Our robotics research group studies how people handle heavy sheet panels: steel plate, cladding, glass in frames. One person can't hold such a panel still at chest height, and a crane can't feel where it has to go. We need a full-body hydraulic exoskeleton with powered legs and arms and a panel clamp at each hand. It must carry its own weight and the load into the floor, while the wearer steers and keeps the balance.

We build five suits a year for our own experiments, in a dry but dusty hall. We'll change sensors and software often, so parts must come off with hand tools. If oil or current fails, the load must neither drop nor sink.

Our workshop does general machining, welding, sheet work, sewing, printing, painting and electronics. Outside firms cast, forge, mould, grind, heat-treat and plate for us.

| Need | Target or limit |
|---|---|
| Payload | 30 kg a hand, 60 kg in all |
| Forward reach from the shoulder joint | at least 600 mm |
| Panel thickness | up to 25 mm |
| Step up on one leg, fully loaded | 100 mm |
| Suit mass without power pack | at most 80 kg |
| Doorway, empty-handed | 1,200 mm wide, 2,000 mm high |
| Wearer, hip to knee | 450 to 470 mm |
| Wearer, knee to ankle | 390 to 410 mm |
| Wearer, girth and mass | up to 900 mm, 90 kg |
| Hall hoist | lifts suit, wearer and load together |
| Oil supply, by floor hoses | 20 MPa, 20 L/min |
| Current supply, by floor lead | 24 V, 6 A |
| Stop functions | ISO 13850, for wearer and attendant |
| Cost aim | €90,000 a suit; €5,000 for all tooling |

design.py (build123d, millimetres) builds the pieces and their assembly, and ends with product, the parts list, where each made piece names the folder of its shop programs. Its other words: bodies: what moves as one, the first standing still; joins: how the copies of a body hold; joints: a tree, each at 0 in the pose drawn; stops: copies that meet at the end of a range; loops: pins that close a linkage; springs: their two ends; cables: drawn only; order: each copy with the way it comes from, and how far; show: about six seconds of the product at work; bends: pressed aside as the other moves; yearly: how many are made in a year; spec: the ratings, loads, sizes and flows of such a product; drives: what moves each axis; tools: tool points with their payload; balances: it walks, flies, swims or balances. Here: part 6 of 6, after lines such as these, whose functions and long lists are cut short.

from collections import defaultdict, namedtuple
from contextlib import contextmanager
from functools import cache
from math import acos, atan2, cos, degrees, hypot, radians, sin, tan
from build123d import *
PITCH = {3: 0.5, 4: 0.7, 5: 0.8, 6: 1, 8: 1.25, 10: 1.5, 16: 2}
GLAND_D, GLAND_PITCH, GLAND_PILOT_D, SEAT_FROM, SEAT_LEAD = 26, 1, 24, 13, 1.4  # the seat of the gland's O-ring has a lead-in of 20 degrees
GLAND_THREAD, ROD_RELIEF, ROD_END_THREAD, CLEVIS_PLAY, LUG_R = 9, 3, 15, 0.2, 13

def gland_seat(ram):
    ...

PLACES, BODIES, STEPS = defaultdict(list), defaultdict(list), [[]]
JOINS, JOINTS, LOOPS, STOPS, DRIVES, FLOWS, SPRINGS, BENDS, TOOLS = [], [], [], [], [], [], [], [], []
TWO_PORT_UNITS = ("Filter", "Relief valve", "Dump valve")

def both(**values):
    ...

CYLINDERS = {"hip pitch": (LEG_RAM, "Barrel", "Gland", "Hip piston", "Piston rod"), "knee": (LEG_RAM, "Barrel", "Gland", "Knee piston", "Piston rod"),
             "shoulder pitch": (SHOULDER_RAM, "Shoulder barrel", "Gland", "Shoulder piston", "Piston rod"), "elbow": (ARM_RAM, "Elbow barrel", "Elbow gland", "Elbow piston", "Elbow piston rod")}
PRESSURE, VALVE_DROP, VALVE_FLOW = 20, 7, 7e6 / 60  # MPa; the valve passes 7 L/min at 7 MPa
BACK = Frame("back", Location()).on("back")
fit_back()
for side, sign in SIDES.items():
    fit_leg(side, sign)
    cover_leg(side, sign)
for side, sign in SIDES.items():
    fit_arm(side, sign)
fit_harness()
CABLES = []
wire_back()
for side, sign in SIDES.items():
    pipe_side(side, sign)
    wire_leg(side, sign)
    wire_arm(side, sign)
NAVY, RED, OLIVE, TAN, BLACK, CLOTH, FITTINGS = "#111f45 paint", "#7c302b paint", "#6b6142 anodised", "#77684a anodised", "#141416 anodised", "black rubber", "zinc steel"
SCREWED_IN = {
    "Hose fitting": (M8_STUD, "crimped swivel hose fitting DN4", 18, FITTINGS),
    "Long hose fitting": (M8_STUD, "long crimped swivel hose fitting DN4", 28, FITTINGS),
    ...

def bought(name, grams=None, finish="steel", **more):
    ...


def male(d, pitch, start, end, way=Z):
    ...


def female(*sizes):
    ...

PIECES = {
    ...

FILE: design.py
    "Hip D ring": bought("black D-ring 50 mm, on a webbing loop", 22, BLACK),
    "Strap adjuster": bought("three-bar slide 50 mm, on a webbing loop", 24, "chrome"),
    "D ring": bought("D-ring 50 mm with bar, on a webbing loop", 24, "chrome"),
}
for name, (size, what, grams, finish) in SCREWED_IN.items():
    unit = f"{what}, ISO 9974-2 stud M{size.d}x{size.pitch} with profile seal"
    PIECES[name] = bought(unit, grams, finish, threads=[male(size.d, size.pitch, 0, -size.length)])
    for seal in [f"{name} seal"] + [f"{name} nose seal"] * (name in TWO_PORT_UNITS):
        PIECES[seal] = bought(unit, 0.1, "black rubber", material="rubber NBR")
for ram, *names in CYLINDERS.values():
    threads = (female(GLAND_D, GLAND_PITCH, gland_seat(ram), gland_seat(ram) - GLAND_THREAD - 2), male(GLAND_D, GLAND_PITCH, 0, -GLAND_THREAD),
               female(ram.stud, PITCH[ram.stud], 0, -ram.piston), male(ram.stud, PITCH[ram.stud], 0, -ram.piston))
    for name, thread in zip(names, threads):
        PIECES[name]["threads"] = [thread]

LOADS = [{"on": tool["on"], "newtons": 10 * tool["payload_kg"], "way": [0, 0, -1], "at": tool["at"]} for tool in TOOLS]
LOADS += [{"in": f"{barrel}-1", "bar": 10 * PRESSURE} for barrel in ("Barrel", "Shoulder barrel", "Elbow barrel")]

product = {
    "name": "Full-body hydraulic exoskeleton",
    "yearly": 5,
    "pieces": PIECES,
    "bodies": BODIES,
    "joins": JOINS,
    "joints": JOINTS,
    "loops": LOOPS,
    "stops": STOPS,
    "springs": SPRINGS,
    "bends": BENDS,
    "drives": DRIVES,
    "tools": TOOLS,
    "balances": True,  # the wearer keeps its balance; empty, it hangs from its lifting eye
    # Oil: 200 bar, 20 L/min from the power pack, through check valve, filter and accumulator; DN4 hoses carry pressure and return to the eight servo valves.
    # 24 V logic rail, 1.5 A: power pack, floor lead, buffer module (6 A fuse); feeds gait computer, lamps, back force sensor, handle amplifiers and the four servo boards.
    # 24 V drive rail, 3.2 A at peak: buffer module, safety relay (6 A), then in the bus lead from board to board; it also holds the dump valve shut (0.5 A, own wire).
    # 5 V, 0.5 A and 3.3 V, 0.2 A: a converter and a regulator on each servo board, for encoders, pressure sensors, sole mats and the controller.
    # Hip, knee, shoulder and elbow valves, 125 mA each: bridges U3 and U4 of the limb's board, through its loom and junction box.
    # Clamp motors, 0.85 A, limited to 1.4 A: bridge U5 of the arm's board, through the loom, the junction boxes of block, yoke and wrist, and the actuator's own lead.
    # Joint encoders, chamber pressure sensors, heel and forefoot zones, clamp travel and the enabling signal: the nine inputs of the limb's board, each from its own socket.
    # Back force sensor: CAN, own wire to the gait computer. Handle force sensors: amplifier on the C frame, then CAN through the wrist's junction box.
    # Clamp switches (close, off, open): through the wrist's junction box to the amplifier's two switch inputs; let go, the clamp stays where it is.
    # Stop buttons, and the safety contacts of both enabling switches: each by its own wire to the safety relay. The wearer stops the suit by letting go or by squeezing hard.
    # The relay drops the drive rail; the dump valve opens, the holding valves lock the cylinders, and the clamps stay shut. No brakes, no fans.
    "cables": CABLES,
    "order": STEPS[0],
    "show": [
        {"move": {**both(shoulder_pitch=60, elbow=65, shoulder_swing=-6, clamp=8), "left hip pitch": 50, "left knee": 70}, "seconds": 2.2},
        {"move": {"left hip pitch": 0, "left knee": 0, "right hip pitch": 50, "right knee": 70}, "seconds": 1.6},
        {"move": both(hip_pitch=0, knee=0, shoulder_pitch=0, elbow=0, shoulder_swing=0, clamp=0), "seconds": 2},
    ],
    "spec": {"grams": 66000, "volts": 24, "watts": 90, "flows": FLOWS, "loads": LOADS},
}
